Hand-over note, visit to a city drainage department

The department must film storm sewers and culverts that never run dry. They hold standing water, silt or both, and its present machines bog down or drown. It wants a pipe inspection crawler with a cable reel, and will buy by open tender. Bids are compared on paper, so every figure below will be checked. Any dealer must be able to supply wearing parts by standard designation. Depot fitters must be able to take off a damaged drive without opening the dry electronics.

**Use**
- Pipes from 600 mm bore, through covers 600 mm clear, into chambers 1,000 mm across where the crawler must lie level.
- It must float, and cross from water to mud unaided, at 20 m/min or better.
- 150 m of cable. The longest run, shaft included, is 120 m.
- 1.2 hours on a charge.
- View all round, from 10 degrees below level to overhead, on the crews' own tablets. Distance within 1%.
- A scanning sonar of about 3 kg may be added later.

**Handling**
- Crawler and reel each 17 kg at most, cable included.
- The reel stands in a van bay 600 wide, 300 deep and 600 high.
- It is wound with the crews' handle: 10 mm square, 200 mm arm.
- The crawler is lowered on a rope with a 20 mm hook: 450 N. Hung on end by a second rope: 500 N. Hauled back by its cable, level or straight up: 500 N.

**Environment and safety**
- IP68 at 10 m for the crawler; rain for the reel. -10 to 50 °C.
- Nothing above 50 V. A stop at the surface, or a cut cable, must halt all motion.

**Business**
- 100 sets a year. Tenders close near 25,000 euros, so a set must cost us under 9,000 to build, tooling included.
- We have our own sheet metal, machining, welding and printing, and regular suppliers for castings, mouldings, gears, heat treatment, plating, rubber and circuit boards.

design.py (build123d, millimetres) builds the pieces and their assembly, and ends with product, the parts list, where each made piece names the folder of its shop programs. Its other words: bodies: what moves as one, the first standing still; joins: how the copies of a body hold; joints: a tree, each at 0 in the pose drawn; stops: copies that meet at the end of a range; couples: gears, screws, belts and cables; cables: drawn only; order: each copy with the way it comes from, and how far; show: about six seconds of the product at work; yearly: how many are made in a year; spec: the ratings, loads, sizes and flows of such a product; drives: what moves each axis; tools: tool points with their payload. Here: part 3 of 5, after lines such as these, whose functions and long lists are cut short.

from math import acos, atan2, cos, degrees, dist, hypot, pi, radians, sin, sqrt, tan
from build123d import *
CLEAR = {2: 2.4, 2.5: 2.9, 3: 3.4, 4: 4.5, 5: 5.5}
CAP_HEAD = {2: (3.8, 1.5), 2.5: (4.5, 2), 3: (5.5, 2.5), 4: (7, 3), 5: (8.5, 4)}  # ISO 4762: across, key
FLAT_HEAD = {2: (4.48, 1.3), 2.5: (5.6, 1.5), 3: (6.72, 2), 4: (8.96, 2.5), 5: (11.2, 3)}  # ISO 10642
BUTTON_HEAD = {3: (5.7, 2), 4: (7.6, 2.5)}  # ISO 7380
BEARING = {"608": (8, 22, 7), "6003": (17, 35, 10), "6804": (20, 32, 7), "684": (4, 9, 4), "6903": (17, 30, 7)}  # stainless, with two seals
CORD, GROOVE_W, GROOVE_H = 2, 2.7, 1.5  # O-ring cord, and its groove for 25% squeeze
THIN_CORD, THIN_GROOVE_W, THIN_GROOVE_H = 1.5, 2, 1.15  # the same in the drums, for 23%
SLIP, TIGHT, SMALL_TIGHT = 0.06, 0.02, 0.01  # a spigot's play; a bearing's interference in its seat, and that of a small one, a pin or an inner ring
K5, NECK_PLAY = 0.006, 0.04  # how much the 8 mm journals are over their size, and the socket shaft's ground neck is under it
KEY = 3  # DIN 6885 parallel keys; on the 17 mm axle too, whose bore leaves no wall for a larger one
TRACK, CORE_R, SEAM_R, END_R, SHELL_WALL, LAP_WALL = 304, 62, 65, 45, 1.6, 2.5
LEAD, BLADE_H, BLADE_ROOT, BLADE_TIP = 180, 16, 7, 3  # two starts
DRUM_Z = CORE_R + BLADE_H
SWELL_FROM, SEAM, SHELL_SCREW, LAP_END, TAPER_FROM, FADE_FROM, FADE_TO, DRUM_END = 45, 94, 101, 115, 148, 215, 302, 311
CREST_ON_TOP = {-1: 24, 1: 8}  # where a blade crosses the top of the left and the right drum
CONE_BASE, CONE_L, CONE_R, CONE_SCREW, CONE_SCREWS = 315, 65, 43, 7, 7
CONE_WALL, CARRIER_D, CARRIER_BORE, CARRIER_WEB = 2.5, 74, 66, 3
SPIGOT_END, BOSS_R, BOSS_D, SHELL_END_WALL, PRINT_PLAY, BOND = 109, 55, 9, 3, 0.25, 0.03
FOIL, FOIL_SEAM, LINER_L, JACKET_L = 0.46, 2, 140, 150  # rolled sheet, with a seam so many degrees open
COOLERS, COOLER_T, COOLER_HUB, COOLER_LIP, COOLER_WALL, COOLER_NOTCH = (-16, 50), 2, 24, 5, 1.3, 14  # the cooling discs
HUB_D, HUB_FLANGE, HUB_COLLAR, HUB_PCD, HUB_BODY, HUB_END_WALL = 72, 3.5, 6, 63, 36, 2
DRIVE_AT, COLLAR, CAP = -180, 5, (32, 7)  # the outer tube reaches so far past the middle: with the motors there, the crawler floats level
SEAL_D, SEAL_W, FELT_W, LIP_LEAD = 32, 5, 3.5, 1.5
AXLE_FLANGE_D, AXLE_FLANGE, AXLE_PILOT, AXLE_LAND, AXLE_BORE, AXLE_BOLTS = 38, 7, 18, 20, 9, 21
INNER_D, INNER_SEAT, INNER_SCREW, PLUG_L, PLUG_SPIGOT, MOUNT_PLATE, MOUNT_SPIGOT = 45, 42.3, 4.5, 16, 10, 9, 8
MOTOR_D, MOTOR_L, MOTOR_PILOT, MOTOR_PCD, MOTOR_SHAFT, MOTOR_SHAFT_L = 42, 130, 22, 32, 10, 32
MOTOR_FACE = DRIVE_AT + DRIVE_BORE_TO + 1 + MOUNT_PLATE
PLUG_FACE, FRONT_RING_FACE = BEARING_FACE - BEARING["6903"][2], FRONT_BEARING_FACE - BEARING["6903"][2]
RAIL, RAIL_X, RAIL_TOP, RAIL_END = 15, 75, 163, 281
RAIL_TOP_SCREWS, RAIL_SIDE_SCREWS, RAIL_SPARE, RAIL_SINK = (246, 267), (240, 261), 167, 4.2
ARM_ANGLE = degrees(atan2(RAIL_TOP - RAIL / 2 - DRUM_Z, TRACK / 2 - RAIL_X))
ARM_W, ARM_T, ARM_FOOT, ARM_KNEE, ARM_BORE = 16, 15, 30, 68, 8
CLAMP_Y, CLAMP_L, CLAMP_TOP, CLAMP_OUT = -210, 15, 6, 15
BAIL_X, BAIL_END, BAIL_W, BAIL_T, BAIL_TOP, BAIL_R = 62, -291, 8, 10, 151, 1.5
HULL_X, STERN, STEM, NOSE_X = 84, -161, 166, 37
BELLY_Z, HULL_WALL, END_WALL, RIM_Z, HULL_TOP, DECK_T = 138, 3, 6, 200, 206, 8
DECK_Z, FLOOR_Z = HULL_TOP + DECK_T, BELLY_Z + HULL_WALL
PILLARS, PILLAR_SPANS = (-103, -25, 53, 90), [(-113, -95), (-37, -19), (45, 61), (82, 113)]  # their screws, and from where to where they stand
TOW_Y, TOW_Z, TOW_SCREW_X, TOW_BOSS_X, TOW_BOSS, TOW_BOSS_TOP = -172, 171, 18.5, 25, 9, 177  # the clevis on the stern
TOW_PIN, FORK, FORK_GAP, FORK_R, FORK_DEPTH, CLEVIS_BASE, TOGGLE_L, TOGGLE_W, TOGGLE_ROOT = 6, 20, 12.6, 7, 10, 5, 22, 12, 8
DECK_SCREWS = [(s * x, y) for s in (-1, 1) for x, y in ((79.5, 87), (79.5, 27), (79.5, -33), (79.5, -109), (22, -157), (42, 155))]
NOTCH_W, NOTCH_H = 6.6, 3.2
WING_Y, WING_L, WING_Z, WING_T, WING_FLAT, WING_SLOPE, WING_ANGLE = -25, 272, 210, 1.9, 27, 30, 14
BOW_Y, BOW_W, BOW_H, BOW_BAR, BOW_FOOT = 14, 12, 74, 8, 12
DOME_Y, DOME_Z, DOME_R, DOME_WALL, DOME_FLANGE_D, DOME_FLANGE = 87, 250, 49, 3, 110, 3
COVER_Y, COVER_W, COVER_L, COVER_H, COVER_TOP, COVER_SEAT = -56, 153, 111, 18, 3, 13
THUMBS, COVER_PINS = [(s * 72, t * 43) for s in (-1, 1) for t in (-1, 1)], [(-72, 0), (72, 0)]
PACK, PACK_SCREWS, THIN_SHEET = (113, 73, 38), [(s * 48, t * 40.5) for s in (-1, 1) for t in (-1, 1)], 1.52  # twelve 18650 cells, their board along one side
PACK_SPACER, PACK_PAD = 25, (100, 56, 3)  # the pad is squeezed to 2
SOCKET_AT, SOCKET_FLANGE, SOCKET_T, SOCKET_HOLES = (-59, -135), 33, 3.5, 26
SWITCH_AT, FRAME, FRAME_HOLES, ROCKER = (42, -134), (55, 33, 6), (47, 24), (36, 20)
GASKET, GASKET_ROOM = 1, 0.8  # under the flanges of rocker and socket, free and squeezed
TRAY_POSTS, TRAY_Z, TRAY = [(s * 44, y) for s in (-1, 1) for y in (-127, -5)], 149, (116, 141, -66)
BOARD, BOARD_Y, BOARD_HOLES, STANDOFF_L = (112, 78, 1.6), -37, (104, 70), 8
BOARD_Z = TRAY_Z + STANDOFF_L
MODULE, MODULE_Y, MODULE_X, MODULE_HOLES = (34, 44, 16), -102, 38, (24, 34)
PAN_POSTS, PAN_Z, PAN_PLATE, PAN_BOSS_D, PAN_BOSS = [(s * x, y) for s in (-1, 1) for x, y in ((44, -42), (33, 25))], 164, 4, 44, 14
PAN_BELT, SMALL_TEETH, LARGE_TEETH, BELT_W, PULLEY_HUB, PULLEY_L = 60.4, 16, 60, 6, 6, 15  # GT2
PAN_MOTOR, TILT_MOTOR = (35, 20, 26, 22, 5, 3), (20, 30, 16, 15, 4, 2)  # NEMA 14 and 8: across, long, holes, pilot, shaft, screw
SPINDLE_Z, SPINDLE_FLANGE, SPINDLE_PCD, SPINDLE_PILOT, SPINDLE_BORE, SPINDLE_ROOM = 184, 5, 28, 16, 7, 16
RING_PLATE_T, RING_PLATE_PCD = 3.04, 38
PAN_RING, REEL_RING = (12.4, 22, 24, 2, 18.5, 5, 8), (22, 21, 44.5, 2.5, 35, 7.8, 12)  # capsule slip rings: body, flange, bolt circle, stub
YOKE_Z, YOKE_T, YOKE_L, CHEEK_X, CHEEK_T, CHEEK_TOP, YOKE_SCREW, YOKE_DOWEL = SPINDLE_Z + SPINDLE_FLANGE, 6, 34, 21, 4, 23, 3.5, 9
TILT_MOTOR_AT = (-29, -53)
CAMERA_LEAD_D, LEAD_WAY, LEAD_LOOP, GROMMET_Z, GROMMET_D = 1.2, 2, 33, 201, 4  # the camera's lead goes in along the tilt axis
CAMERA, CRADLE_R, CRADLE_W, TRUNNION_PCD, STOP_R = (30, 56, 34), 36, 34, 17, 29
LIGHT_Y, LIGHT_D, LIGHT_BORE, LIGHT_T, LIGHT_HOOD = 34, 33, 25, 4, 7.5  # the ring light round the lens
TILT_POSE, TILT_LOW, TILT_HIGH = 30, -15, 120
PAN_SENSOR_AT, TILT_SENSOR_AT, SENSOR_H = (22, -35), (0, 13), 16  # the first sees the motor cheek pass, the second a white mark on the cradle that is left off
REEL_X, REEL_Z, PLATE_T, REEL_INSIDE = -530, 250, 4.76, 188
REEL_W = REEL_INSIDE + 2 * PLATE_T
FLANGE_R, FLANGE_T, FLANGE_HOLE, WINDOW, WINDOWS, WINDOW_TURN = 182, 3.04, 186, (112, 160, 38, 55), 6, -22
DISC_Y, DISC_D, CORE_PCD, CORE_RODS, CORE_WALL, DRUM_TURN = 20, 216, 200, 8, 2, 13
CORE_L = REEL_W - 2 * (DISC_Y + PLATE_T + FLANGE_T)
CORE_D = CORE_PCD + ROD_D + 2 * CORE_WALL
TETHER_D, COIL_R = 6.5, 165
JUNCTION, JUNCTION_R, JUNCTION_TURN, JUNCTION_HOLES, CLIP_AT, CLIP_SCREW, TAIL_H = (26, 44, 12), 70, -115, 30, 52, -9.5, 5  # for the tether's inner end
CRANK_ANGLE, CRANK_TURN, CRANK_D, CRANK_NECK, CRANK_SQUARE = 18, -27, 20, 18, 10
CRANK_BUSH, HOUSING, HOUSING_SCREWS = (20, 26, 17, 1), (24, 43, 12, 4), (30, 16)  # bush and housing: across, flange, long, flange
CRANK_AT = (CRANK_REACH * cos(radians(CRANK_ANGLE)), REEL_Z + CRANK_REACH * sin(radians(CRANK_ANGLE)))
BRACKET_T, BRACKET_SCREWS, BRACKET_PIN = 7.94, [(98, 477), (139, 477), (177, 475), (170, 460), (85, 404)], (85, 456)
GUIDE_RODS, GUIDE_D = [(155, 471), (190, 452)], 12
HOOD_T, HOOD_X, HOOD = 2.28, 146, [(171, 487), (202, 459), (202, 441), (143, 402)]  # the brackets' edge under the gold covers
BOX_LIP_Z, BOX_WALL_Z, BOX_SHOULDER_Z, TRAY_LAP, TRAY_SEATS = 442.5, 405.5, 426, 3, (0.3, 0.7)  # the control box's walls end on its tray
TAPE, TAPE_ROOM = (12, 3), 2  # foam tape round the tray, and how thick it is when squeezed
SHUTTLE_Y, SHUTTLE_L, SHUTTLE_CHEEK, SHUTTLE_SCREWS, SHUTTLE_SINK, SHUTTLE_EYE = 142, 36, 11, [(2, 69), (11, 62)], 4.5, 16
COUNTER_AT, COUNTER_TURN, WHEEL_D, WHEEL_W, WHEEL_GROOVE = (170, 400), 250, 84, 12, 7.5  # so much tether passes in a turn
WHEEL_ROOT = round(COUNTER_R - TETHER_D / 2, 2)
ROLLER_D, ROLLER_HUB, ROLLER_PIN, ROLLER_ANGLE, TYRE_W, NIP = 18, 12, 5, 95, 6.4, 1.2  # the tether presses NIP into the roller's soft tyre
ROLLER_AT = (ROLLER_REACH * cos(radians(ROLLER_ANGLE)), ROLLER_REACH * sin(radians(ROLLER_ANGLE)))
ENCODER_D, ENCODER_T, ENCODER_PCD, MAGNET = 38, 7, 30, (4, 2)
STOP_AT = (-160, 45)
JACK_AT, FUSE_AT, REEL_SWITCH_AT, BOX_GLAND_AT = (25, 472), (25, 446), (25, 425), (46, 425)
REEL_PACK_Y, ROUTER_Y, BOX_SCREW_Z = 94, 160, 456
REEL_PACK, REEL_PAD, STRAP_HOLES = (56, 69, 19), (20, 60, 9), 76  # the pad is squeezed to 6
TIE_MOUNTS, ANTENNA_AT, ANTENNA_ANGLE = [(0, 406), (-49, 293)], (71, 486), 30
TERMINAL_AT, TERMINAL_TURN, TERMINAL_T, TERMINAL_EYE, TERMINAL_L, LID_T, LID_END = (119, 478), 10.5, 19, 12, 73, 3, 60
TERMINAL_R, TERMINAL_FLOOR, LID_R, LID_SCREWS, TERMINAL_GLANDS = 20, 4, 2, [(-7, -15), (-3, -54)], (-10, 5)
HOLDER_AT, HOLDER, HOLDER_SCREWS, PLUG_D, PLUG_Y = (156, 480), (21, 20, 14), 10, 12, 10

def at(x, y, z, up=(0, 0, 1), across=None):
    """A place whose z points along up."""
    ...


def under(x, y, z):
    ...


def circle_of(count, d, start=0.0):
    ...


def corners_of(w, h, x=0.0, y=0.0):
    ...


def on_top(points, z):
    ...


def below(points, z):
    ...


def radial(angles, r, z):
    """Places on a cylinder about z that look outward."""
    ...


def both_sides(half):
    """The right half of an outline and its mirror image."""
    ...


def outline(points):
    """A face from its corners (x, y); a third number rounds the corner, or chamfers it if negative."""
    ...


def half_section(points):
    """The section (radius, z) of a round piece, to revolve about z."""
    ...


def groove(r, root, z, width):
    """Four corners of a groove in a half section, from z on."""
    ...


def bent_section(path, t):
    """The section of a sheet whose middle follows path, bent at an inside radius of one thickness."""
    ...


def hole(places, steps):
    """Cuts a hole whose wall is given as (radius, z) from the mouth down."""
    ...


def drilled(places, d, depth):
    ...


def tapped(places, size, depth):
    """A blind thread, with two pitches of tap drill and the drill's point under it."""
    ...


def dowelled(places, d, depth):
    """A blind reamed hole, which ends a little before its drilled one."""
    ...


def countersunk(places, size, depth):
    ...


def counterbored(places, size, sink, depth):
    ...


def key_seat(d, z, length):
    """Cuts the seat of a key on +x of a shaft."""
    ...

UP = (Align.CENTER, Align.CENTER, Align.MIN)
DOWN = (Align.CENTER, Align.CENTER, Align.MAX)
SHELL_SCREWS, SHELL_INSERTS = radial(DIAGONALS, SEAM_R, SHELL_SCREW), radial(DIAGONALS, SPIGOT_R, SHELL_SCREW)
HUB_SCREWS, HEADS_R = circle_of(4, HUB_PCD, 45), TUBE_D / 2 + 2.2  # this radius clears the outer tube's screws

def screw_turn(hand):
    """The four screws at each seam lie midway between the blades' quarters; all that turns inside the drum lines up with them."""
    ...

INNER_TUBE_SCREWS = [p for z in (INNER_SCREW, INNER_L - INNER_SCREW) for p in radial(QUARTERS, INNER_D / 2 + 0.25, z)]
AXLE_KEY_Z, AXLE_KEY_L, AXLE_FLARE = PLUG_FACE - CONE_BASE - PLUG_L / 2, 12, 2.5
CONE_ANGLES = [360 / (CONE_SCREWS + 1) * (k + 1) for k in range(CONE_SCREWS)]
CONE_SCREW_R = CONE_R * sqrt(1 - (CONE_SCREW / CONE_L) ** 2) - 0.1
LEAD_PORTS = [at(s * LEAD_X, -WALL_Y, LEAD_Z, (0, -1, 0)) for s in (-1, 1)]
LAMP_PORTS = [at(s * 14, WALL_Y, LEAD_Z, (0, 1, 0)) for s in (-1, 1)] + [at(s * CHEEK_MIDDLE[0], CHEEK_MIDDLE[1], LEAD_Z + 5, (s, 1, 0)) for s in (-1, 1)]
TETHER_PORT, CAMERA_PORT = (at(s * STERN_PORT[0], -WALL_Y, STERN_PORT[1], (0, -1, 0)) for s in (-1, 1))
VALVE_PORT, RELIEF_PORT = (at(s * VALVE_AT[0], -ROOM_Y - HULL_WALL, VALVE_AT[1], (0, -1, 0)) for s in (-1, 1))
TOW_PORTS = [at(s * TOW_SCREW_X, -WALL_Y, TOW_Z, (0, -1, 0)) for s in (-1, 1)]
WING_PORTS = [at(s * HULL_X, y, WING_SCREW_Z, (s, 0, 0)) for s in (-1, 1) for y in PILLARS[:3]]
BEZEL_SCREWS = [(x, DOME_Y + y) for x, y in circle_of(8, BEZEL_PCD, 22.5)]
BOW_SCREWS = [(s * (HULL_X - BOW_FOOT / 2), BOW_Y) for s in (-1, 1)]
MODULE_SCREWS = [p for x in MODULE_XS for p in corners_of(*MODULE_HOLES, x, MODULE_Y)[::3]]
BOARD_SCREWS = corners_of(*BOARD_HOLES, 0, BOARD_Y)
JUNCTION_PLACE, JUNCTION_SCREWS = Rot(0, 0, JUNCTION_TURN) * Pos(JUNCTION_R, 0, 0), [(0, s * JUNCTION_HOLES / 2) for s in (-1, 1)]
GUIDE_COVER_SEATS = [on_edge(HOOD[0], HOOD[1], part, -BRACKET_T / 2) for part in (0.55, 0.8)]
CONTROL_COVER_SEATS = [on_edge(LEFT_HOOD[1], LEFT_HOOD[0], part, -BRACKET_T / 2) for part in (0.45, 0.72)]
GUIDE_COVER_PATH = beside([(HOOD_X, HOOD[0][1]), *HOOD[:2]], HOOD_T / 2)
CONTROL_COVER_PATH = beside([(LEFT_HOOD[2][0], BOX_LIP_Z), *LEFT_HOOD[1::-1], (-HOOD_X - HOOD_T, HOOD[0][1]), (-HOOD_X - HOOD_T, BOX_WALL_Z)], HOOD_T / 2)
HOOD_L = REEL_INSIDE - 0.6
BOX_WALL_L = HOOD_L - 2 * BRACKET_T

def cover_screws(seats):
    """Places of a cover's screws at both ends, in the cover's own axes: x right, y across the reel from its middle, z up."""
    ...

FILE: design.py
def make_guide_cover():
    with BuildPart() as cover:
        extrude(bent_section(GUIDE_COVER_PATH, HOOD_T), HOOD_L / 2, both=True)
        drilled(cover_screws(GUIDE_COVER_SEATS), CLEAR[3], HOOD_T)
    return cover.part


STOP_PORT = at(STOP_AT[0], STOP_AT[1] - REEL_W / 2, HOOD[0][1] + HOOD_T)
JACK_PORT, FUSE_PORT, REEL_SWITCH_PORT, BOX_GLAND_PORT = (at(-HOOD_X, y - REEL_W / 2, z, (1, 0, 0)) for y, z in (JACK_AT, FUSE_AT, REEL_SWITCH_AT, BOX_GLAND_AT))
BOX_HOLES, STRAP_SCREWS = ([(0, s * apart / 2) for s in (-1, 1)] for apart in (40, STRAP_HOLES))
BOX_SCREWS = [at(-HOOD_X, y + v - REEL_W / 2, BOX_SCREW_Z, (1, 0, 0)) for y, holes in ((REEL_PACK_Y, STRAP_SCREWS), (ROUTER_Y, BOX_HOLES)) for _, v in holes]


def make_control_cover():
    """Roof and both long walls of the control box. It is bedded on the cheeks in sealant, and so are the screws in it."""
    with BuildPart() as cover:
        extrude(bent_section(CONTROL_COVER_PATH, HOOD_T), HOOD_L / 2, both=True)
        with Locations(*((-HOOD_X, s * (BOX_WALL_L / 2 + BRACKET_T), BOX_SHOULDER_Z) for s in (-1, 1))):  # the wall goes on down between the cheeks
            Box(4 * HOOD_T, 2 * BRACKET_T, 2 * (BOX_SHOULDER_Z - BOX_WALL_Z), align=DOWN, mode=Mode.SUBTRACT)
        drilled(cover_screws(CONTROL_COVER_SEATS) + BOX_SCREWS, CLEAR[3], HOOD_T)
        drilled([STOP_PORT], 16, HOOD_T)
        for ports, d in (([JACK_PORT], 8), ([FUSE_PORT, REEL_SWITCH_PORT], 12), ([BOX_GLAND_PORT], 16)):
            drilled(ports, d, HOOD_T)
    return cover.part


def make_battery_strap():
    """Stands on two spacers and presses the reel's pack to the wall through a foam pad"""
    with BuildPart() as strap:
        with BuildSketch():
            RectangleRounded(REEL_PAD[0] + 2, STRAP_HOLES + 10, 4)
        extrude(amount=HOOD_T)
        drilled(on_top(STRAP_SCREWS, HOOD_T), CLEAR[3], HOOD_T)
    return strap.part


TRAY_W = dist(HOOD[2], HOOD[3])
TRAY_SCREWS = [((part - 0.5) * TRAY_W, s * (REEL_INSIDE - BRACKET_T) / 2) for s in (-1, 1) for part in TRAY_SEATS]


def make_control_tray():
    """The control box's floor; x runs along the cheeks' edge"""
    with BuildPart() as tray:
        with BuildSketch():
            RectangleRounded(TRAY_W + 2 * TRAY_LAP, HOOD_L, 2)
        extrude(amount=HOOD_T)
        drilled(on_top(TRAY_SCREWS, HOOD_T), CLEAR[3], HOOD_T)
    return tray.part


ENCODER_SCREWS, SHUTTLE_GAP = circle_of(2, ENCODER_PCD), SHUTTLE_L - 2 * SHUTTLE_CHEEK
SHUTTLE_TOP = [(-27, 82, 10), (-2, 82, 8), (32, 56, 9)]


def shuttle_half(near):
    """Drawn from the counter's axis. z = 0 looks at the wheel, and a 608 bearing sits in it."""
    way, (_, outside, width) = 1 if near else -1, BEARING["608"]
    inward, outward = (below, on_top) if near else (on_top, below)
    with BuildPart() as half:
        extrude(outline([*SHUTTLE_TOP, (32, 40, 20), (19, -20, 18), (-19, -20, 18), (-27, 50, 20)]), way * SHUTTLE_CHEEK)
        if near:
            extrude(outline([*SHUTTLE_TOP, (32, 41, 3), (9, 44, 3), (9, 61, 8), (-27, 61, 2)]), -SHUTTLE_GAP)
            tapped(below(SHUTTLE_SCREWS, -SHUTTLE_GAP), 4, 15)
            drilled(on_top(ENCODER_SCREWS, SHUTTLE_CHEEK), 3, SHUTTLE_CHEEK)
        else:
            counterbored(below(SHUTTLE_SCREWS, -SHUTTLE_CHEEK), 4, SHUTTLE_SINK, SHUTTLE_CHEEK)
        drilled(outward([(x - COUNTER_AT[0], y - COUNTER_AT[1]) for x, y in GUIDE_RODS], way * SHUTTLE_CHEEK), GUIDE_D + 0.2, SHUTTLE_L)
        hole(inward([(0, 0)], 0), [(outside / 2 - TIGHT, 0), (outside / 2 - TIGHT, -width - 0.2), (SHUTTLE_EYE / 2, -width - 0.2), (SHUTTLE_EYE / 2, -SHUTTLE_CHEEK)])
        dowelled(inward([ROLLER_AT], 0), ROLLER_PIN - TIGHT if near else ROLLER_PIN + 0.03, 5.5)
    return half.part


def make_shuttle():
    """Holds the counter wheel between itself and its cheek. It slides on the two rods, and is pushed to and fro by hand to lay the turns"""
    return shuttle_half(True)


def make_shuttle_cheek():
    return shuttle_half(False)


WHEEL_END = SHUTTLE_L / 2 - 1


def make_counter_wheel():
    """The tether lies over it, so that the pull adds to its grip. A bearing is pressed on each journal, and the longer one holds the encoder's magnet, whose poles lie across the axis"""
    r, rim, shoulder, half = (BEARING["608"][0] + K5) / 2, WHEEL_D / 2, SHUTTLE_GAP / 2, WHEEL_W / 2
    side = lambda s: [(r, s * shoulder), (5.5, s * shoulder), (5.5, s * half), (rim, s * half, -0.5)]
    end, seat = shoulder + BEARING["608"][2] + 0.6, MAGNET[0] / 2 + 0.05
    with BuildPart() as wheel:
        revolve(half_section([(0, -end), (r, -end, -0.4), *side(-1), *groove(rim, WHEEL_ROOT, -WHEEL_GROOVE / 2, WHEEL_GROOVE), *side(1)[::-1], (r, WHEEL_END, -0.4),
                              (seat, WHEEL_END), (seat, WHEEL_END - MAGNET[1]), (0, WHEEL_END - MAGNET[1])]), Axis.Z)
    return wheel.part


def make_pinch_roller():
    """Its soft tyre keeps a slack tether down on the counter wheel"""
    r, bore, half = ROLLER_HUB / 2, ROLLER_PIN / 2 + 0.05, SHUTTLE_GAP / 2 - 0.2
    with BuildPart() as roller:
        revolve(half_section([(bore, -half), (r, -half, -0.4), *groove(r, r - 0.5, -TYRE_W / 2, TYRE_W), (r, half, -0.4), (bore, half)]), Axis.Z)
    return roller.part


def make_antenna_post():
    with BuildPart() as post:
        revolve(half_section([(0, 0), (6, 0), (6, -26, -0.5), (0, -26)]), Axis.Z)
        tapped([at(0, 0, 0)], 5, 9)
        drilled(radial([0], 6, -19), 6, 12)
    return post.part


def terminal_plan(end):
    """Round the anchor post on top, straight toward the glands."""
    with BuildSketch() as plan:
        with Locations((-7, -27)):
            Circle(TERMINAL_R)
        add(outline([(-16, -27), (-16, -end, LID_R + 0.5), (TERMINAL_R - 7, -end, LID_R + 0.5), (TERMINAL_R - 7, -27)]))
        fillet([v for v in plan.vertices() if abs(v.X + 16) < 0.01 and v.Y > -50], 7)
    return plan.sketch


TERMINAL_PORTS = [at(x, -TERMINAL_L, TERMINAL_T / 2, (0, -1, 0), (1, 0, 0)) for x in TERMINAL_GLANDS]


def splice_room():
    with BuildSketch() as room:
        add(outline([(-20, -20, 4), (-13, -40, 4), (-13, -50, 3.3), (10, -50, 3.3), (10, -24, 3.3), (4, -20, 4)]))
        with Locations((-3, -33)):
            Circle(4, mode=Mode.SUBTRACT)
    return room.sketch


def make_terminal_body():
    """Drawn from the eye, which in use hangs on the pin of the crawler's toggle. The tether's aramid is tied round the post, and its cores are spliced to the plug's lead beside it."""
    with BuildPart() as body:
        extrude(terminal_plan(TERMINAL_L), TERMINAL_T)
        with BuildSketch() as eye:
            add([terminal_plan(TERMINAL_L), outline([(-8.5, -20), (8.5, -20), (8.5, 8, 2), (-8.5, 8, 2)])])
            fillet([v for v in eye.vertices() if abs(abs(v.X) - 8.5) < 0.01 and v.Y < 0], 3.3)
        extrude(amount=TERMINAL_EYE)
        extrude(Pos(0, 0, TERMINAL_FLOOR) * splice_room(), TERMINAL_T, mode=Mode.SUBTRACT)
        drilled([at(0, 0, TERMINAL_EYE)], TOW_PIN + 0.2, TERMINAL_EYE)
        tapped(on_top(LID_SCREWS, TERMINAL_T), 3, 6)
        for port, size, bore in zip(TERMINAL_PORTS, (8, 12), (4, 7)):
            hole([port], [(size / 2, 0), (size / 2, -8), (size / 2 - 0.5, -8), (size / 2 - 0.5, -10), (bore / 2, -10 - 0.3 * (size - 1 - bore)), (bore / 2, -24)])
    return body.part


def make_terminal_potting():
    """Seals the splice and locks the aramid's knot"""
    with BuildPart() as potting:
        with BuildSketch(Plane.XY.offset(TERMINAL_FLOOR + BOND)):
            add(splice_room())
            offset(amount=-BOND)
        extrude(amount=TERMINAL_T - TERMINAL_FLOOR - 1)
    return potting.part


def make_terminal_lid():
    with BuildPart() as lid:
        extrude(terminal_plan(LID_END), LID_T)
        fillet(lid.edges().group_by(Axis.Z)[-1], LID_R)
        countersunk(on_top(LID_SCREWS, LID_T), 3, LID_T)
    return lid.part


def make_plug_holder():
    """A clip for the parked plug; z = 0 lies on the side plate."""
    w, h, t = HOLDER
    with BuildPart() as holder:
        with BuildSketch(Plane.XZ):
            add(outline([(-w / 2, 0), (w / 2, 0), (w / 2, t, 1.5), (-w / 2, t, 1.5)]))
            with Locations((0, PLUG_Y)):
                Circle(PLUG_D / 2 - 0.05, mode=Mode.SUBTRACT)
        extrude(amount=h / 2, both=True)
        hole(on_top([(0, s * HOLDER_SCREWS / 2) for s in (-1, 1)], t), [(3, 0), (3, 2 - t), (CLEAR[3] / 2, 2 - t), (CLEAR[3] / 2, -t)])
    return holder.part


# ---- Bought parts, drawn simply


def hex_socket(z, key, depth):
    with BuildSketch(Plane.XY.offset(z)) as socket:
        RegularPolygon(key / 2, 6, major_radius=False)
    extrude(socket.sketch, -depth, mode=Mode.SUBTRACT)


def make_round(points):
    with BuildPart() as part:
        revolve(half_section(points), Axis.Z)
    return part.part


def make_ring(bore, d, z0, z1):
    return make_round([(bore / 2, z0), (d / 2, z0), (d / 2, z1), (bore / 2, z1)])


def make_cap_screw(size, length):
    head, key = CAP_HEAD[size]
    with BuildPart() as screw:
        revolve(half_section([(0, -length), (size / 2, -length), (size / 2, 0), (head / 2, 0), (head / 2, size, -0.1 * size), (0, size)]), Axis.Z)
        hex_socket(size, key, 0.55 * size)
    return screw.part


def make_flat_screw(size, length):
    head, key = FLAT_HEAD[size]
    with BuildPart() as screw:
        revolve(half_section([(0, -length), (size / 2, -length), (size / 2, (size - head) / 2), (head / 2, 0), (0, 0)]), Axis.Z)
        hex_socket(0, key, 0.4 * size)
    return screw.part


def make_button_screw(size, length):
    head, key = BUTTON_HEAD[size]
    with BuildPart() as screw:
        revolve(half_section([(0, -length), (size / 2, -length), (size / 2, 0), (head / 2, 0), (head / 2, 0.1 * size), (0.75 * size, 0.35 * size),
                              (0.42 * size, 0.55 * size), (0, 0.55 * size)]), Axis.Z)
        hex_socket(0.55 * size, key, 0.35 * size)
    return screw.part


def make_set_screw(size, length):
    with BuildPart() as screw:
        revolve(half_section([(0, -length), (size / 2, -length, -0.36), (size / 2, 0), (0, 0)]), Axis.Z)
        hex_socket(0, size / 2, 1.5)
    return screw.part


def make_thumb_screw(length):
    with BuildPart() as screw:
        revolve(half_section([(0, -length), (2, -length), (2, 0), (6, 0, -0.5), (6, 9, -0.7), (0, 9)]), Axis.Z)
        with Locations((0, 0, 1.5)), PolarLocations(6.1, 18):
            Cylinder(0.45, 8, align=UP, mode=Mode.SUBTRACT)
    return screw.part


def make_nut(size, across, height):
    with BuildPart() as nut:
        with BuildSketch():
            RegularPolygon(across / 2, 6, major_radius=False)
            Circle(size / 2, mode=Mode.SUBTRACT)
        extrude(amount=height)
    return nut.part


def make_inner_ring(name):
    bore, outside, width = BEARING[name]
    return make_ring(bore, bore + 0.32 * (outside - bore), 0, width)


def make_outer_ring(name):
    bore, outside, width = BEARING[name]
    seal = (bore + 0.32 * (outside - bore)) / 2 + 0.05
    land = outside / 2 - 0.16 * (outside - bore)
    return make_round([(seal, 0.3), (land, 0.3), (land, 0), (outside / 2, 0), (outside / 2, width), (land, width), (land, width - 0.3), (seal, width - 0.3)])


def make_o_ring(bore, cord):
    with BuildPart() as ring:
        Torus((bore + cord) / 2, cord / 2)
    return ring.part


def make_pin(d, length):
    return make_round([(0, 0), (d / 2, 0, -d / 10), (d / 2, length, -d / 10), (0, length)])


def make_laid_o_ring(path):
    """An O-ring as it lies in a groove that is no circle."""
    wire = path.outer_wire()
    with BuildPart() as ring:
        with BuildSketch(Plane(wire @ 0, z_dir=wire % 0)):
            Circle(CORD / 2)
        sweep(path=wire)
    return ring.part


def make_lip_seal():
    r = AXLE_LAND / 2
    return make_round([(SEAL_D / 2, 0), (SEAL_D / 2, SEAL_W), (r + 1, SEAL_W), (r - 0.1, SEAL_W - 1.5), (r + 1, SEAL_W - 3), (r + 1.8, SEAL_W - 3),
                       (r + 1.8, SEAL_W - 1.2), (SEAL_D / 2 - 1.2, SEAL_W - 1.2), (SEAL_D / 2 - 1.2, 0)])


def make_hub_cap():
    r, t = CAP[0] / 2, CAP[1]
    return make_round([(0, 0), (r, 0, -0.5), (r, t), (r - 2, t), (r - 2, 2), (0, 2)])


def make_circlip(bore, d, t):
    with BuildPart() as clip:
        add(make_ring(bore, d, -t, 0))
        Box(d, bore / 6, 2 * t, align=(Align.MIN, Align.CENTER, Align.CENTER), mode=Mode.SUBTRACT)
    return clip.part


def make_key(length):
    with BuildPart() as key:
        with BuildSketch():
            SlotOverall(length, KEY)
        extrude(amount=KEY)
    return key.part


MOTOR_KEY_Z, MOTOR_KEY_L = 10 - MOTOR_SHAFT_L, 16


def make_gearmotor():
    """z = 0 is the gearbox's face; the motor lies toward +z."""
    r = MOTOR_D / 2
    with BuildPart() as motor:
        revolve(half_section([(6.03, -2), (MOTOR_PILOT / 2 - 0.02, -2), (MOTOR_PILOT / 2 - 0.02, 0), (r, 0), *groove(r, r - 1, 52, 2), (r, MOTOR_L, -1),
                              (0, MOTOR_L), (0, 12), (8.03, 12), (8.03, 4), (6.03, 4)]), Axis.Z)
        drilled(below(circle_of(4, MOTOR_PCD, 45), 0), 4, 9)
    return motor.part


def make_gearmotor_shaft():
    """The gearbox's own bearings hold it; its collar stands 1 clear of the drive hub."""
    with BuildPart() as shaft:
        r, collar = MOTOR_SHAFT / 2 - 0.005, -MOUNT_PLATE
        revolve(half_section([(0, 12), (8, 12), (8, 4), (6, 4), (6, collar), (r, collar), (r, -MOTOR_SHAFT_L, -0.5), (0, -MOTOR_SHAFT_L)]), Axis.Z)
        key_seat(MOTOR_SHAFT, MOTOR_KEY_Z, MOTOR_KEY_L)
    return shaft.part


def make_dome():
    skirt, inner = DOME_Z - DECK_Z, DOME_R - DOME_WALL
    return make_round([(inner, 0), (DOME_FLANGE_D / 2, 0), (DOME_FLANGE_D / 2, DOME_FLANGE), (DOME_R, DOME_FLANGE), (DOME_R, skirt + DOME_R, DOME_R),
                       (0, skirt + DOME_R), (0, skirt + inner), (inner, skirt + inner, inner)])


def make_case(size, holes=(), screw=3, radius=2):
    """A module, pack or pad that stands on z = 0; holes are tapped in its underside."""
    with BuildPart() as case:
        with BuildSketch():
            RectangleRounded(*size[:2], radius)
        extrude(amount=size[2])
        if holes:
            drilled(below(holes, 0), screw, min(7, size[2] - 1))
    return case.part


DRIVER_BLOCK = (30, 12, 15, -4)


def make_drum_driver():
    with BuildPart() as driver:
        add(make_case(MODULE, corners_of(*MODULE_HOLES)))
        with Locations((0, DRIVER_BLOCK[3], MODULE[2])):
            Box(*DRIVER_BLOCK[:3], align=UP)
    return driver.part


def make_deck_socket():
    with BuildPart() as socket:
        with BuildSketch():
            RectangleRounded(SOCKET_FLANGE, SOCKET_FLANGE, 3.5)
        extrude(amount=SOCKET_T)
        revolve(half_section([(0, -16), (9, -16), (9, 1), (11, 1), (11, 17), (8, 17), (8, 7), (0, 7)]), Axis.Z)
        drilled(on_top(corners_of(SOCKET_HOLES, SOCKET_HOLES), SOCKET_T), CLEAR[3], SOCKET_T)
    return socket.part


def make_socket_gasket():
    with BuildPart() as gasket:
        with BuildSketch():
            RectangleRounded(SOCKET_FLANGE, SOCKET_FLANGE, 3.5)
            Circle(9.1, mode=Mode.SUBTRACT)
        extrude(amount=GASKET)
        drilled(on_top(corners_of(SOCKET_HOLES, SOCKET_HOLES), GASKET), CLEAR[3], GASKET)
    return gasket.part


def make_socket_cap():
    return make_round([(11, -10), (13.5, -10, -0.5), (13.5, 6, 2), (2.5, 6), (2.5, 8, 1), (0, 8), (0, 0), (11, 0)])


def make_rocker_switch():
    w, h = ROCKER
    with BuildPart() as switch:
        with BuildSketch():
            RectangleRounded(w + 4, h + 4, 2.5)
        extrude(amount=2)
        with BuildSketch():
            RectangleRounded(w, h, 2.5)
        extrude(amount=5.5)
        with BuildSketch():
            RectangleRounded(30, 18, 3.3)
        extrude(amount=-18)
        with BuildSketch(Plane.XZ):
            add(outline([(-14, 5), (14, 5), (14, 10, 1), (0, 7), (-14, 6.5)]))
        extrude(amount=7, both=True)
    return switch.part


def make_switch_gasket():
    with BuildPart() as gasket:
        with BuildSketch():
            RectangleRounded(ROCKER[0] + 4, ROCKER[1] + 4, 2.5)
            RectangleRounded(30.2, 18.2, 3.3, mode=Mode.SUBTRACT)
        extrude(amount=GASKET)
    return gasket.part


def make_gland(size, across, length, bore, stub):
    """Its O-ring and its rubber insert are left out"""
    with BuildPart() as gland:
        revolve(half_section([(bore / 2, -stub), (size / 2, -stub), (size / 2, 0), (across / 2 - 0.6, 0), (across / 2 - 0.6, length, 1.2), (bore / 2, length)]), Axis.Z)
        for z, height in ((0, 3), (4.5, length - 7)):
            with Locations((0, 0, z)):
                add(make_nut(bore + 1, across, height))
    return gland.part


def make_port_fitting(size, d, length, inside, mouth=None):
    """A lamp, camera, socket, valve or fuse holder that screws into a wall. mouth: across, deep. The O-ring that it comes with is left out"""
    r, floor = (mouth[0] / 2, length - mouth[1]) if mouth else (d / 2 - 2.5, length - 1)
    return make_round([(0, -inside), (size / 2, -inside), (size / 2, 0), (d / 2, 0), (d / 2, length, -1), (r, length), (r, floor), (0, floor)])


LEAD_PLUG_AT, LEAD_PLUG_L = 4, 15

def make_lead_socket():
    """The O-ring that it comes with is left out"""
    return make_round([(0, -END_WALL), (6, -END_WALL), (6, 0), (8, 0), (8, 3), (6, 3), (6, LEAD_PLUG_AT + 6), (0, LEAD_PLUG_AT + 6)])


def make_lead_plug():
    return make_round([(6, 0), (8.5, 0, -0.5), (8.5, 10, -1), (4.2, 10), (4, LEAD_PLUG_L), (3, LEAD_PLUG_L), (3, 8), (0, 8), (0, 6), (6, 6)])


def make_stepper(motor):
    across, length, holes, pilot, shaft, screw = motor
    with BuildPart() as case:
        with BuildSketch():
            add(outline([(x, y, -across / 14) for x, y in both_sides([(across / 2, -across / 2), (across / 2, across / 2)])]))
        extrude(amount=-length)
        Cylinder(pilot / 2, 1.5, align=UP)
        drilled([at(0, 0, 1.5)], shaft + 0.06, 11.5)
        drilled(on_top(corners_of(holes, holes), 0), screw, 5)
    return case.part


def make_stepper_shaft(motor):
    return make_round([(0, -10), (motor[4] / 2 - 0.005, -10), (motor[4] / 2 - 0.005, 19.5, -0.3), (0, 19.5)])


def pulley_radius(teeth):
    """GT2: the pitch line lies 0.254 outside the teeth."""
    return teeth / pi - 0.254


def make_pulley(teeth, bore, hub):
    r = pulley_radius(teeth)
    with BuildPart() as pulley:
        revolve(half_section([(bore / 2, 0), (hub / 2, 0), (hub / 2, PULLEY_HUB), (r + 1.8, PULLEY_HUB), (r + 1.8, PULLEY_HUB + 1), (bore / 2, PULLEY_HUB + 1)]), Axis.Z)
        with BuildSketch(Plane.XY.offset(PULLEY_HUB + 1)):
            Circle(r)
            Circle(bore / 2, mode=Mode.SUBTRACT)
            with PolarLocations(r - 0.2, teeth):
                Circle(0.55, mode=Mode.SUBTRACT)
        extrude(amount=BELT_W + 1)
        add(make_ring(bore, 2 * r + 3.6, PULLEY_L - 1, PULLEY_L))
        drilled(radial([0], hub / 2, PULLEY_HUB / 2), 3, hub / 2)
    return pulley.part


def make_belt(reach):
    """Round the large pulley at the origin and the small one on +x."""
    big, small = pulley_radius(LARGE_TEETH), pulley_radius(SMALL_TEETH)
    c = (big - small) / reach
    s = sqrt(1 - c * c)
    with BuildPart() as belt:
        with BuildSketch():
            for more, mode in ((0.8, Mode.ADD), (0.01, Mode.SUBTRACT)):
                a, b = big + more, small + more
                with BuildLine():
                    ThreePointArc((a * c, a * s), (-a, 0), (a * c, -a * s))
                    Line((a * c, -a * s), (reach + b * c, -b * s))
                    ThreePointArc((reach + b * c, -b * s), (reach + b, 0), (reach + b * c, b * s))
                    Line((reach + b * c, b * s), (a * c, a * s))
                make_face(mode=mode)
        extrude(amount=BELT_W / 2, both=True)
    return belt.part


def make_slip_ring(sizes, screw, turn):
    """The capsule with its flange on z = 0; its body stands toward +z."""
    d, length, across, flange, pcd, *_ = sizes
    with BuildPart() as ring:
        revolve(half_section([(0, 0), (across / 2, 0), (across / 2, flange), (d / 2, flange), (d / 2, length), (0, length)]), Axis.Z)
        drilled(on_top(circle_of(3, pcd, turn), flange), CLEAR[screw], flange)
    return ring.part


def make_rotor(sizes):
    d, length = sizes[-2:]
    return make_round([(0, 0), (d / 2, 0), (d / 2, length, -0.3), (0, length)])


def make_rotor_sleeve(sizes, bore):
    """Grips a slip ring's stub in a bore, and spares its bearings the run-out."""
    return make_ring(0.96 * sizes[-2], bore + 0.3, 0, 6)


CAMERA_THREADS = [at(s * CAMERA[0] / 2, y, z, (s, 0, 0)) for s in (-1, 1) for y, z in circle_of(3, TRUNNION_PCD, 90)]


def make_zoom_camera():
    with BuildPart() as camera:
        Box(*CAMERA)
        with Locations(at(0, CAMERA[1] / 2, 0, (0, 1, 0))):
            add(make_round([(0, 0), (12, 0), (12, 5), (10, 5), (9, 3), (0, 4.5)]))
        drilled(CAMERA_THREADS, 2, 5)
    return camera.part


def make_ring_light():
    """A spigot centres it in the cradle; its hood keeps the dome's reflections out of the lens."""
    r = LIGHT_BORE / 2
    return make_round([(r, -2), (r + 1, -2), (r + 1, 0), (LIGHT_D / 2, 0), (LIGHT_D / 2, LIGHT_T, -0.5), (r + 1, LIGHT_T), (r + 1, LIGHT_HOOD), (r, LIGHT_HOOD)])


def make_home_sensor():
    """A reflective optical switch that looks up, beside its screw."""
    with BuildPart() as sensor:
        Box(6, 6, 2, align=UP)
        with Locations((6, 0, 0)):
            Box(6, 6, SENSOR_H, align=UP)
        drilled([at(0, 0, 2)], CLEAR[2], 2)
    return sensor.part


def make_wound_tether():
    """The first layer always stays on the core, and holds the pull."""
    r, inner = TETHER_D / 2, CORE_D / 2
    layers, turns = round((COIL_R - inner) / TETHER_D), int(CORE_L / TETHER_D)
    up, along = (COIL_R - inner - 2 * r) / (layers - 1), (CORE_L - 0.4 - 2 * r) / (turns - 1)
    rim = [(inner + r + k * up, z) for k in range(layers) for z in (-0.2 - r, 0.2 + r - CORE_L)] + [(COIL_R - r, -0.2 - r - k * along) for k in range(1, turns - 1)]
    with BuildPart() as coil:
        with BuildSketch(Plane.XZ):
            add(outline([(inner, -r), (COIL_R - r + 1.5, -r + 1.3), (COIL_R - r + 1.5, r - CORE_L - 1.3), (inner, r - CORE_L)]))
            with Locations(*rim):
                Circle(r - 0.15)
        revolve(axis=Axis.Z)
    return coil.part


def make_cable_clip():
    with BuildPart() as clip:
        with BuildSketch(Plane.XZ):
            add(outline([(0, 0), (0, 1.5), (CLIP_SCREW - 4.5, 1.5), (CLIP_SCREW - 4.5, 0)]))
            with Locations((0, TAIL_H)):
                Circle(TAIL_H)
                Circle(TETHER_D / 2, mode=Mode.SUBTRACT)
        extrude(amount=5, both=True)
        drilled([at(CLIP_SCREW, 0, 1.5)], CLEAR[4], 1.5)
    return clip.part


def make_tray_tape():
    with BuildPart() as tape:
        with BuildSketch():
            RectangleRounded(TRAY_W + 2 * TRAY_LAP, HOOD_L, 2)
            Rectangle(TRAY_W + 2 * TRAY_LAP - 2 * TAPE[0], HOOD_L - 2 * TAPE[0], mode=Mode.SUBTRACT)
        extrude(amount=-TAPE[1])
        drilled(on_top(TRAY_SCREWS, 0), CLEAR[3], TAPE[1])
    return tape.part


def make_crank_bush():
    d, across, length, flange = CRANK_BUSH
    return make_round([(CRANK_NECK / 2 + 0.02, 0), (across / 2, 0), (across / 2, flange), (d / 2 + 0.02, flange), (d / 2 + 0.02, length, -0.3), (CRANK_NECK / 2 + 0.02, length)])


def make_lead_sleeve():
    """Grips the lead in the hollow trunnion, so that it twists in the free loop down to the grommet and rubs nowhere."""
    return make_ring(CAMERA_LEAD_D, LEAD_WAY + 0.3, 1.2, CHEEK_X - CRADLE_W / 2 + CHEEK_T + 1.5)


def make_lead_grommet():
    r, seat = GROMMET_D / 2 + 1, CHEEK_T / 2
    return make_round([(CAMERA_LEAD_D / 2, -seat - 1), (r, -seat - 1, -0.5), *groove(r, GROMMET_D / 2 + 0.1, -seat, CHEEK_T), (r, seat + 1, -0.5), (CAMERA_LEAD_D / 2, seat + 1)])


def make_encoder():
    """Reads the magnet's angle through its back, with no shaft."""
    with BuildPart() as encoder:
        Cylinder(ENCODER_D / 2, ENCODER_T, align=UP)
        countersunk(on_top(ENCODER_SCREWS, ENCODER_T), 3, ENCODER_T)
    return encoder.part


def make_tow_pin():
    """A shoulder screw with an M5 thread; z = 0 is the underside of its head."""
    r = TOW_PIN / 2 - 0.01
    with BuildPart() as screw:
        revolve(half_section([(0, -FORK - 9.5), (2.5, -FORK - 9.5), (2.5, -FORK), (r, -FORK), (r, 0), (5, 0), (5, 4.5, -0.4), (0, 4.5)]), Axis.Z)
        hex_socket(4.5, 3, 2.5)
    return screw.part


def make_lock_nut():
    with BuildPart() as nut:
        add(make_nut(5, 8, 4.7))
        add(make_ring(5, 7.5, 4.7, 6.2))
    return nut.part


def make_stop_button():
    return make_round([(0, -24), (7, -24), (7, -10), (8, -10), (8, 0), (9.5, 0), (9.5, 4), (6, 4), (6, 6), (12, 6), (12, 11, 3), (0, 12.5)])


BOOT_L, BOOT_BEND = 80, 34


def boot_station(part):
    """A place on the boot's middle line, which bends toward +x more and more."""
    steps = [radians(BOOT_BEND) * (part * (k + 0.5) / 20) ** 2 for k in range(20)]
    x, z = (sum(f(a) for a in steps) * BOOT_L * part / 20 for f in (sin, cos))
    return Pos(x, 0, z) * Rot(0, BOOT_BEND * part**2, 0)


def make_boot():
    with BuildPart() as boot:
        loft([boot_station(k / 5) * Face(Wire.make_circle(7.5 - 0.6 * k)) for k in range(6)])
        Cylinder(4.75, 6, align=DOWN)
    return boot.part


def make_tether_plug():
    r = PLUG_D / 2
    ribs = [p for z in (4, 8, 12, 16) for p in groove(r, r - 0.4, z, 1)]
    return make_round([(0, -15), (r + 1, -15, -1.5), *groove(r + 1, r + 0.4, -9, 1.5), (r + 1, 0), (r, 0), *ribs, (r, 22, -0.5), (r - 1.5, 22), (r - 1.5, 15), (0, 15)])


# ---- Where each copy stands. Pieces of both drums are listed left first, and within a drum rear first.

SIDES, ENDS = (-1, 1), (-1, 1)


def fixed_frame(side, end):
    """On a drum's axis: z runs toward that end, x toward the rail."""
    return at(side * TRACK / 2, 0, DRUM_Z, (0, end, 0), (-side * cos(radians(ARM_ANGLE)), 0, sin(radians(ARM_ANGLE))))


def turning_frame(side, end):
    """The same for what turns: x points at a blade in the drum's middle."""
    return at(side * TRACK / 2, 0, DRUM_Z, (0, 1, 0), (0, 0, 1)) * Rot(0, 0, -side * 360 * CREST_ON_TOP[side] / LEAD) * Rot(90 - 90 * end, 0, 0)


def station(z):
    return [Pos(0, 0, z)]


def fixed(places, ends=ENDS):
    return [fixed_frame(s, e) * p for s in SIDES for e in ends for p in places]


def turning(places, ends=ENDS):
    return [turning_frame(s, e) * screw_turn(s) * p for s in SIDES for e in ends for p in places]


def both_ends(frames, rear, front):
    """Places that differ between a drum's two ends."""
    rear, front, n = frames(rear, (-1,)), frames(front, (1,)), len(rear)
    return rear[:n] + front[:n] + rear[n:] + front[n:]


def lip_seals(recess):
    """Behind the felt ring, with their open sides to the water."""
    return [under(0, 0, recess - FELT_W - k * SEAL_W) for k in (0, 1)]


def arm_place(side, end):
    return fixed_frame(side, end) * Pos(0, 0, CONE_BASE) * Rot(90, 0, 0)


def on_key_seat(d, z):
    return at(d / 2 - 1.8, 0, z, (1, 0, 0), (0, 0, 1))


def within(frames, places):
    return [f * p for f in frames for p in places]


def facing(x, z, y=0.0):
    """A place on the reel that looks at the viewer."""
    return at(REEL_X + x, y, z, (0, -1, 0), (1, 0, 0))


def through_plates(points):
    """Screws from outside, in the near plate and then in the far one."""
    return [facing(*p) for p in points] + [facing(*p, REEL_W) * Rot(180, 0, 0) for p in points]


REAR, FRONT = (-1,), (1,)
DECK, COVER, STAGE = Pos(0, 0, DECK_Z), Pos(0, COVER_Y, DECK_Z), Pos(0, DOME_Y, 0)
SOCKET, SWITCH = Pos(*SOCKET_AT, DECK_Z + GASKET_ROOM), Pos(*SWITCH_AT, DECK_Z)
CLEVIS = Pos(0, TOW_Y, TOW_Z)
TOGGLE = CLEVIS * Rot(90, 0, 0)
TOW_PINS = [CLEVIS * at(FORK / 2, 0, 0, (1, 0, 0), (0, 1, 0)), TOGGLE * Pos(0, -TOGGLE_L, FORK / 2)]
CLAMPS = [Pos(s * RAIL_X, CLAMP_Y, RAIL_TOP) * Rot(0, 0, 90 - 90 * s) for s in SIDES]
PACK_Z, RING_PLATE_Z = DECK_Z - PACK_SPACER, PAN_Z - PAN_BOSS - RING_PLATE_T
ROTOR_Z = RING_PLATE_Z - PAN_RING[3] + PAN_RING[1]
PAN_TOP, PAN_PULLEY_Z = PAN_Z + PAN_PLATE, SPINDLE_Z - PULLEY_L
PAN_BEARINGS = [STAGE * Pos(0, 0, PAN_TOP - k * BEARING["6804"][2]) for k in (2, 1)]
TILT = Pos(0, DOME_Y, DOME_Z) * Rot(TILT_POSE, 0, 0)
TRUNNIONS = [TILT * at(s * CRADLE_W / 2, 0, 0, (s, 0, 0), (0, s, 0)) for s in SIDES]
TILT_OUT = CHEEK_X + CHEEK_T + 0.5 + PULLEY_L
PAN_SENSOR, TILT_SENSOR = STAGE * Pos(*PAN_SENSOR_AT, PAN_TOP) * Rot(0, 0, 90), STAGE * Pos(*TILT_SENSOR_AT, YOKE_Z + YOKE_T)


def on_yoke(x, y=0.0, z=0.0):
    """A place that looks to the right, from the tilt axis."""
    return at(x, DOME_Y + y, DOME_Z + z, (1, 0, 0), (0, 1, 0))


PULLEYS = {"Pan pulley": (LARGE_TEETH, 20, 30, STAGE * Pos(0, 0, PAN_PULLEY_Z)),
           "Pan motor pulley": (SMALL_TEETH, PAN_MOTOR[4], 13, STAGE * Pos(0, -PAN_BELT, PAN_PULLEY_Z)),
           "Tilt pulley": (LARGE_TEETH, 4, 12, on_yoke(TILT_OUT) * Rot(180, 0, 0)),
           "Tilt motor pulley": (SMALL_TEETH, TILT_MOTOR[4], 12, on_yoke(TILT_OUT, *TILT_MOTOR_AT) * Rot(180, 0, 0) * Rot(0, 0, 180))}
BELT_MIDDLE = PULLEY_HUB + 1.5 + BELT_W / 2

DRUM = facing(0, REEL_Z) * Rot(0, 0, DRUM_TURN)
DRUM_ENDS = [DRUM, DRUM * Pos(0, 0, -REEL_W) * Rot(180, 0, 0)]
STUBS = [facing(0, REEL_Z, PLATE_T), facing(0, REEL_Z, REEL_W - PLATE_T) * Rot(180, 0, 0)]
HUB_Y, CORE_Y = DISC_Y + PLATE_T, DISC_Y + PLATE_T + FLANGE_T
CRANK, BRAKE = facing(*CRANK_AT) * Rot(0, 0, CRANK_TURN), facing(*CRANK_AT)
BRACKET_YS = (PLATE_T, REEL_W - PLATE_T - BRACKET_T)
REEL_MIDDLE = Pos(REEL_X, REEL_W / 2, 0)
CONTROL_TRAY = REEL_MIDDLE * at(-(HOOD[2][0] + HOOD[3][0]) / 2, 0, (HOOD[2][1] + HOOD[3][1]) / 2, (HOOD[3][1] - HOOD[2][1], 0, HOOD[3][0] - HOOD[2][0]),
                                (HOOD[3][0] - HOOD[2][0], 0, HOOD[2][1] - HOOD[3][1])) * Pos(0, 0, TAPE_ROOM)
JUNCTION_BOX = DRUM_ENDS[1] * Pos(0, 0, -DISC_Y) * JUNCTION_PLACE
TETHER_Y = SHUTTLE_Y + SHUTTLE_L / 2
COUNTER, ENCODER = facing(*COUNTER_AT, TETHER_Y), facing(*COUNTER_AT, SHUTTLE_Y)
ROLLER, COUNTER_BEARINGS = COUNTER * Pos(*ROLLER_AT), [COUNTER * Pos(0, 0, SHUTTLE_GAP / 2), COUNTER * under(0, 0, -SHUTTLE_GAP / 2)]
TERMINAL = facing(*TERMINAL_AT) * Rot(0, 0, TERMINAL_TURN)
ANTENNA_POST = facing(*ANTENNA_AT, PLATE_T) * Rot(0, 0, ANTENNA_ANGLE)
GLAND_L = 14


def in_control_box(y):
    """A place on the inside of the control box's wall."""
    return at(REEL_X - HOOD_X - HOOD_T, y, BOX_SCREW_Z, (-1, 0, 0), (0, 0, 1))


AT = {
    # hull
    "Hull": [Pos()], "Deck": [DECK], "Deck seal": [Pos(0, 0, HULL_TOP - GROOVE_H + CORD / 2)], "Deck screw": on_top(DECK_SCREWS, DECK_Z - NOTCH_H),
    "Bezel": [DECK * STAGE], "Dome": [DECK * STAGE], "Dome seal": [DECK * STAGE * Pos(0, 0, 11 - GROOVE_W / 2)],
    "Bezel seal": [DECK * STAGE * Pos(0, 0, CORD / 2 - GROOVE_H)], "Bezel screw": below(BEZEL_SCREWS, HULL_TOP),
    "Lifting bow": [at(0, BOW_Y, DECK_Z, (0, -1, 0), (1, 0, 0))], "Bow screw": below(BOW_SCREWS, HULL_TOP),
    "Wing": [Pos(s * HULL_X, WING_Y, WING_Z) * Rot(0, 0, 90 - 90 * s) for s in SIDES], "Wing screw": within(WING_PORTS, station(WING_T)),
    "Battery cover": [COVER], "Hatch seal": [DECK * Pos(0, 0, CORD / 2 - GROOVE_H)], "Cover pin": within([COVER], on_top(COVER_PINS, COVER_H - 24)),
    "Battery pack": [Pos(0, COVER_Y, PACK_Z)], "Battery plate": [Pos(0, COVER_Y, PACK_Z - THIN_SHEET)],
    "Battery pad": [COVER * under(0, 0, COVER_H - COVER_TOP)], "Battery spacer": within([Pos(0, COVER_Y, 0)], on_top(PACK_SCREWS, PACK_Z)),
    "Battery screw": within([Pos(0, COVER_Y, 0)], below(PACK_SCREWS, PACK_Z - THIN_SHEET)),
    "Thumb screw": within([COVER], on_top(THUMBS, COVER_SEAT)) + [TERMINAL * Pos(0, 0, TERMINAL_EYE)],
    "Deck socket": [SOCKET], "Socket gasket": [Pos(*SOCKET_AT, DECK_Z)],
    "Socket cap": [SOCKET * Pos(0, 0, 17)], "Socket screw": within([SOCKET], on_top(corners_of(SOCKET_HOLES, SOCKET_HOLES), SOCKET_T)),
    "Rocker switch": [SWITCH * Pos(0, 0, GASKET_ROOM)], "Switch gasket": [SWITCH], "Switch frame": [SWITCH],
    "Switch screw": within([SWITCH], on_top(corners_of(*FRAME_HOLES), FRAME[2] - 2.5)),
    "Lead socket": LEAD_PORTS, "Lead plug": within(LEAD_PORTS, station(LEAD_PLUG_AT)),
    "Lead gland": [arm_place(s, -1) * at(ARM_KNEE, ARM_T / 2 + 1, 0, (1, 0, 0), (0, 0, 1)) for s in SIDES],
    "Lamp": LAMP_PORTS, "Rear camera": [CAMERA_PORT], "Tether socket": [TETHER_PORT], "Vacuum valve": [VALVE_PORT], "Relief valve": [RELIEF_PORT],
    "Tow clevis": [CLEVIS], "Clevis screw": within(TOW_PORTS, station(CLEVIS_BASE)), "Tow toggle": [TOGGLE], "Tow pin": TOW_PINS, "Tow pin nut": within(TOW_PINS, [under(0, 0, -FORK)]),
    "Board tray": [Pos(0, 0, TRAY_Z)], "Tray screw": on_top(TRAY_POSTS, TRAY_Z + THIN_SHEET), "Standoff": on_top(BOARD_SCREWS, TRAY_Z),
    "Main board": [Pos(0, BOARD_Y, BOARD_Z)], "Board screw": on_top(BOARD_SCREWS, BOARD_Z + BOARD[2]),
    "Drum driver": [Pos(s * MODULE_X, MODULE_Y, TRAY_Z + THIN_SHEET) for s in SIDES], "Crawler modem": [Pos(0, MODULE_Y, TRAY_Z + THIN_SHEET)],
    "Module screw": below(MODULE_SCREWS, TRAY_Z),
    # rails, arms, bail
    "Rail": [Pos(s * RAIL_X, 0, RAIL_TOP - RAIL / 2) for s in SIDES], "Rail screw": [under(s * RAIL_X, y, RAIL_TOP - RAIL) for s in SIDES for y in PILLARS],
    "Rear left arm": [arm_place(-1, -1)], "Front left arm": [arm_place(-1, 1)], "Rear right arm": [arm_place(1, -1)], "Front right arm": [arm_place(1, 1)],
    "Arm top screw": [at(s * RAIL_X, e * y, RAIL_TOP - RAIL_SINK) for s in SIDES for e in ENDS for y in RAIL_TOP_SCREWS],
    "Arm side screw": [at(s * (RAIL_X - RAIL / 2), e * y, RAIL_TOP - RAIL / 2, (-s, 0, 0)) for s in SIDES for e in ENDS for y in RAIL_SIDE_SCREWS],
    "Bail clamp": CLAMPS, "Clamp screw": within(CLAMPS, station(CLAMP_TOP)), "Bail": [Pos(0, BAIL_END, BAIL_TOP)],
    "Bail screw": below([(s * BAIL_X, CLAMP_Y) for s in SIDES], BAIL_TOP - BAIL_T),
    # what stands still in and on the drums
    "End cone": fixed(station(CONE_BASE)), "Cone foam": fixed(station(CONE_BASE)), "Cone carrier": fixed(station(CONE_BASE)),
    "Cone screw": fixed(radial(CONE_ANGLES, CONE_SCREW_R, CONE_BASE + CONE_SCREW)),
    "Axle screw": fixed(on_top(corners_of(AXLE_BOLTS, AXLE_BOLTS), CONE_BASE + ARM_T + CARRIER_WEB)),
    "Rear axle": fixed(station(CONE_BASE), REAR), "Front axle": fixed(station(CONE_BASE), FRONT), "Axle seal": fixed(station(CONE_BASE + THIN_GROOVE_H / 2), REAR),
    "Axle key": fixed([on_key_seat(BEARING["6903"][0], CONE_BASE + AXLE_KEY_Z)], REAR), "Axle nut": fixed([under(0, 0, PLUG_FACE - PLUG_L)], REAR),
    "Drum bearing inner ring": both_ends(fixed, station(PLUG_FACE), station(FRONT_RING_FACE)), "Tube plug": fixed(station(PLUG_FACE), REAR),
    "Inner tube": fixed(station(MOTOR_FACE - MOUNT_SPIGOT), REAR), "Motor mount": fixed(station(MOTOR_FACE), REAR), "Gearmotor": fixed(station(MOTOR_FACE), REAR),
    "Heat jacket": fixed(station(MOTOR_FACE + 2 + JACKET_L / 2), REAR),
    "Inner tube screw, thread lock": fixed(within(station(MOTOR_FACE - MOUNT_SPIGOT), INNER_TUBE_SCREWS), REAR),
    "Gearmotor screw": fixed(below(circle_of(4, MOTOR_PCD, 45), MOTOR_FACE - MOUNT_PLATE), REAR),
    # what turns
    "Left middle shell": [turning_frame(-1, 1)], "Right middle shell": [turning_frame(1, 1)],
    "Left end shell": [turning_frame(-1, e) for e in ENDS], "Right end shell": [turning_frame(1, e) for e in ENDS],
    "Middle foam": turning(station(0), FRONT), "Rear foam": turning(station(0), REAR), "Front foam": turning(station(0), FRONT),
    "Shell screw": turning(SHELL_SCREWS), "Shell insert": turning(SHELL_INSERTS), "Heat liner": turning(station(0), FRONT), "Cooling disc": turning([Pos(0, 0, z) for z in COOLERS], FRONT),
    "Shell end screw, thread lock": turning(on_top(HUB_SCREWS, DRUM_END)), "Shell end insert": turning(on_top(HUB_SCREWS, DRUM_END - HUB_FLANGE)),
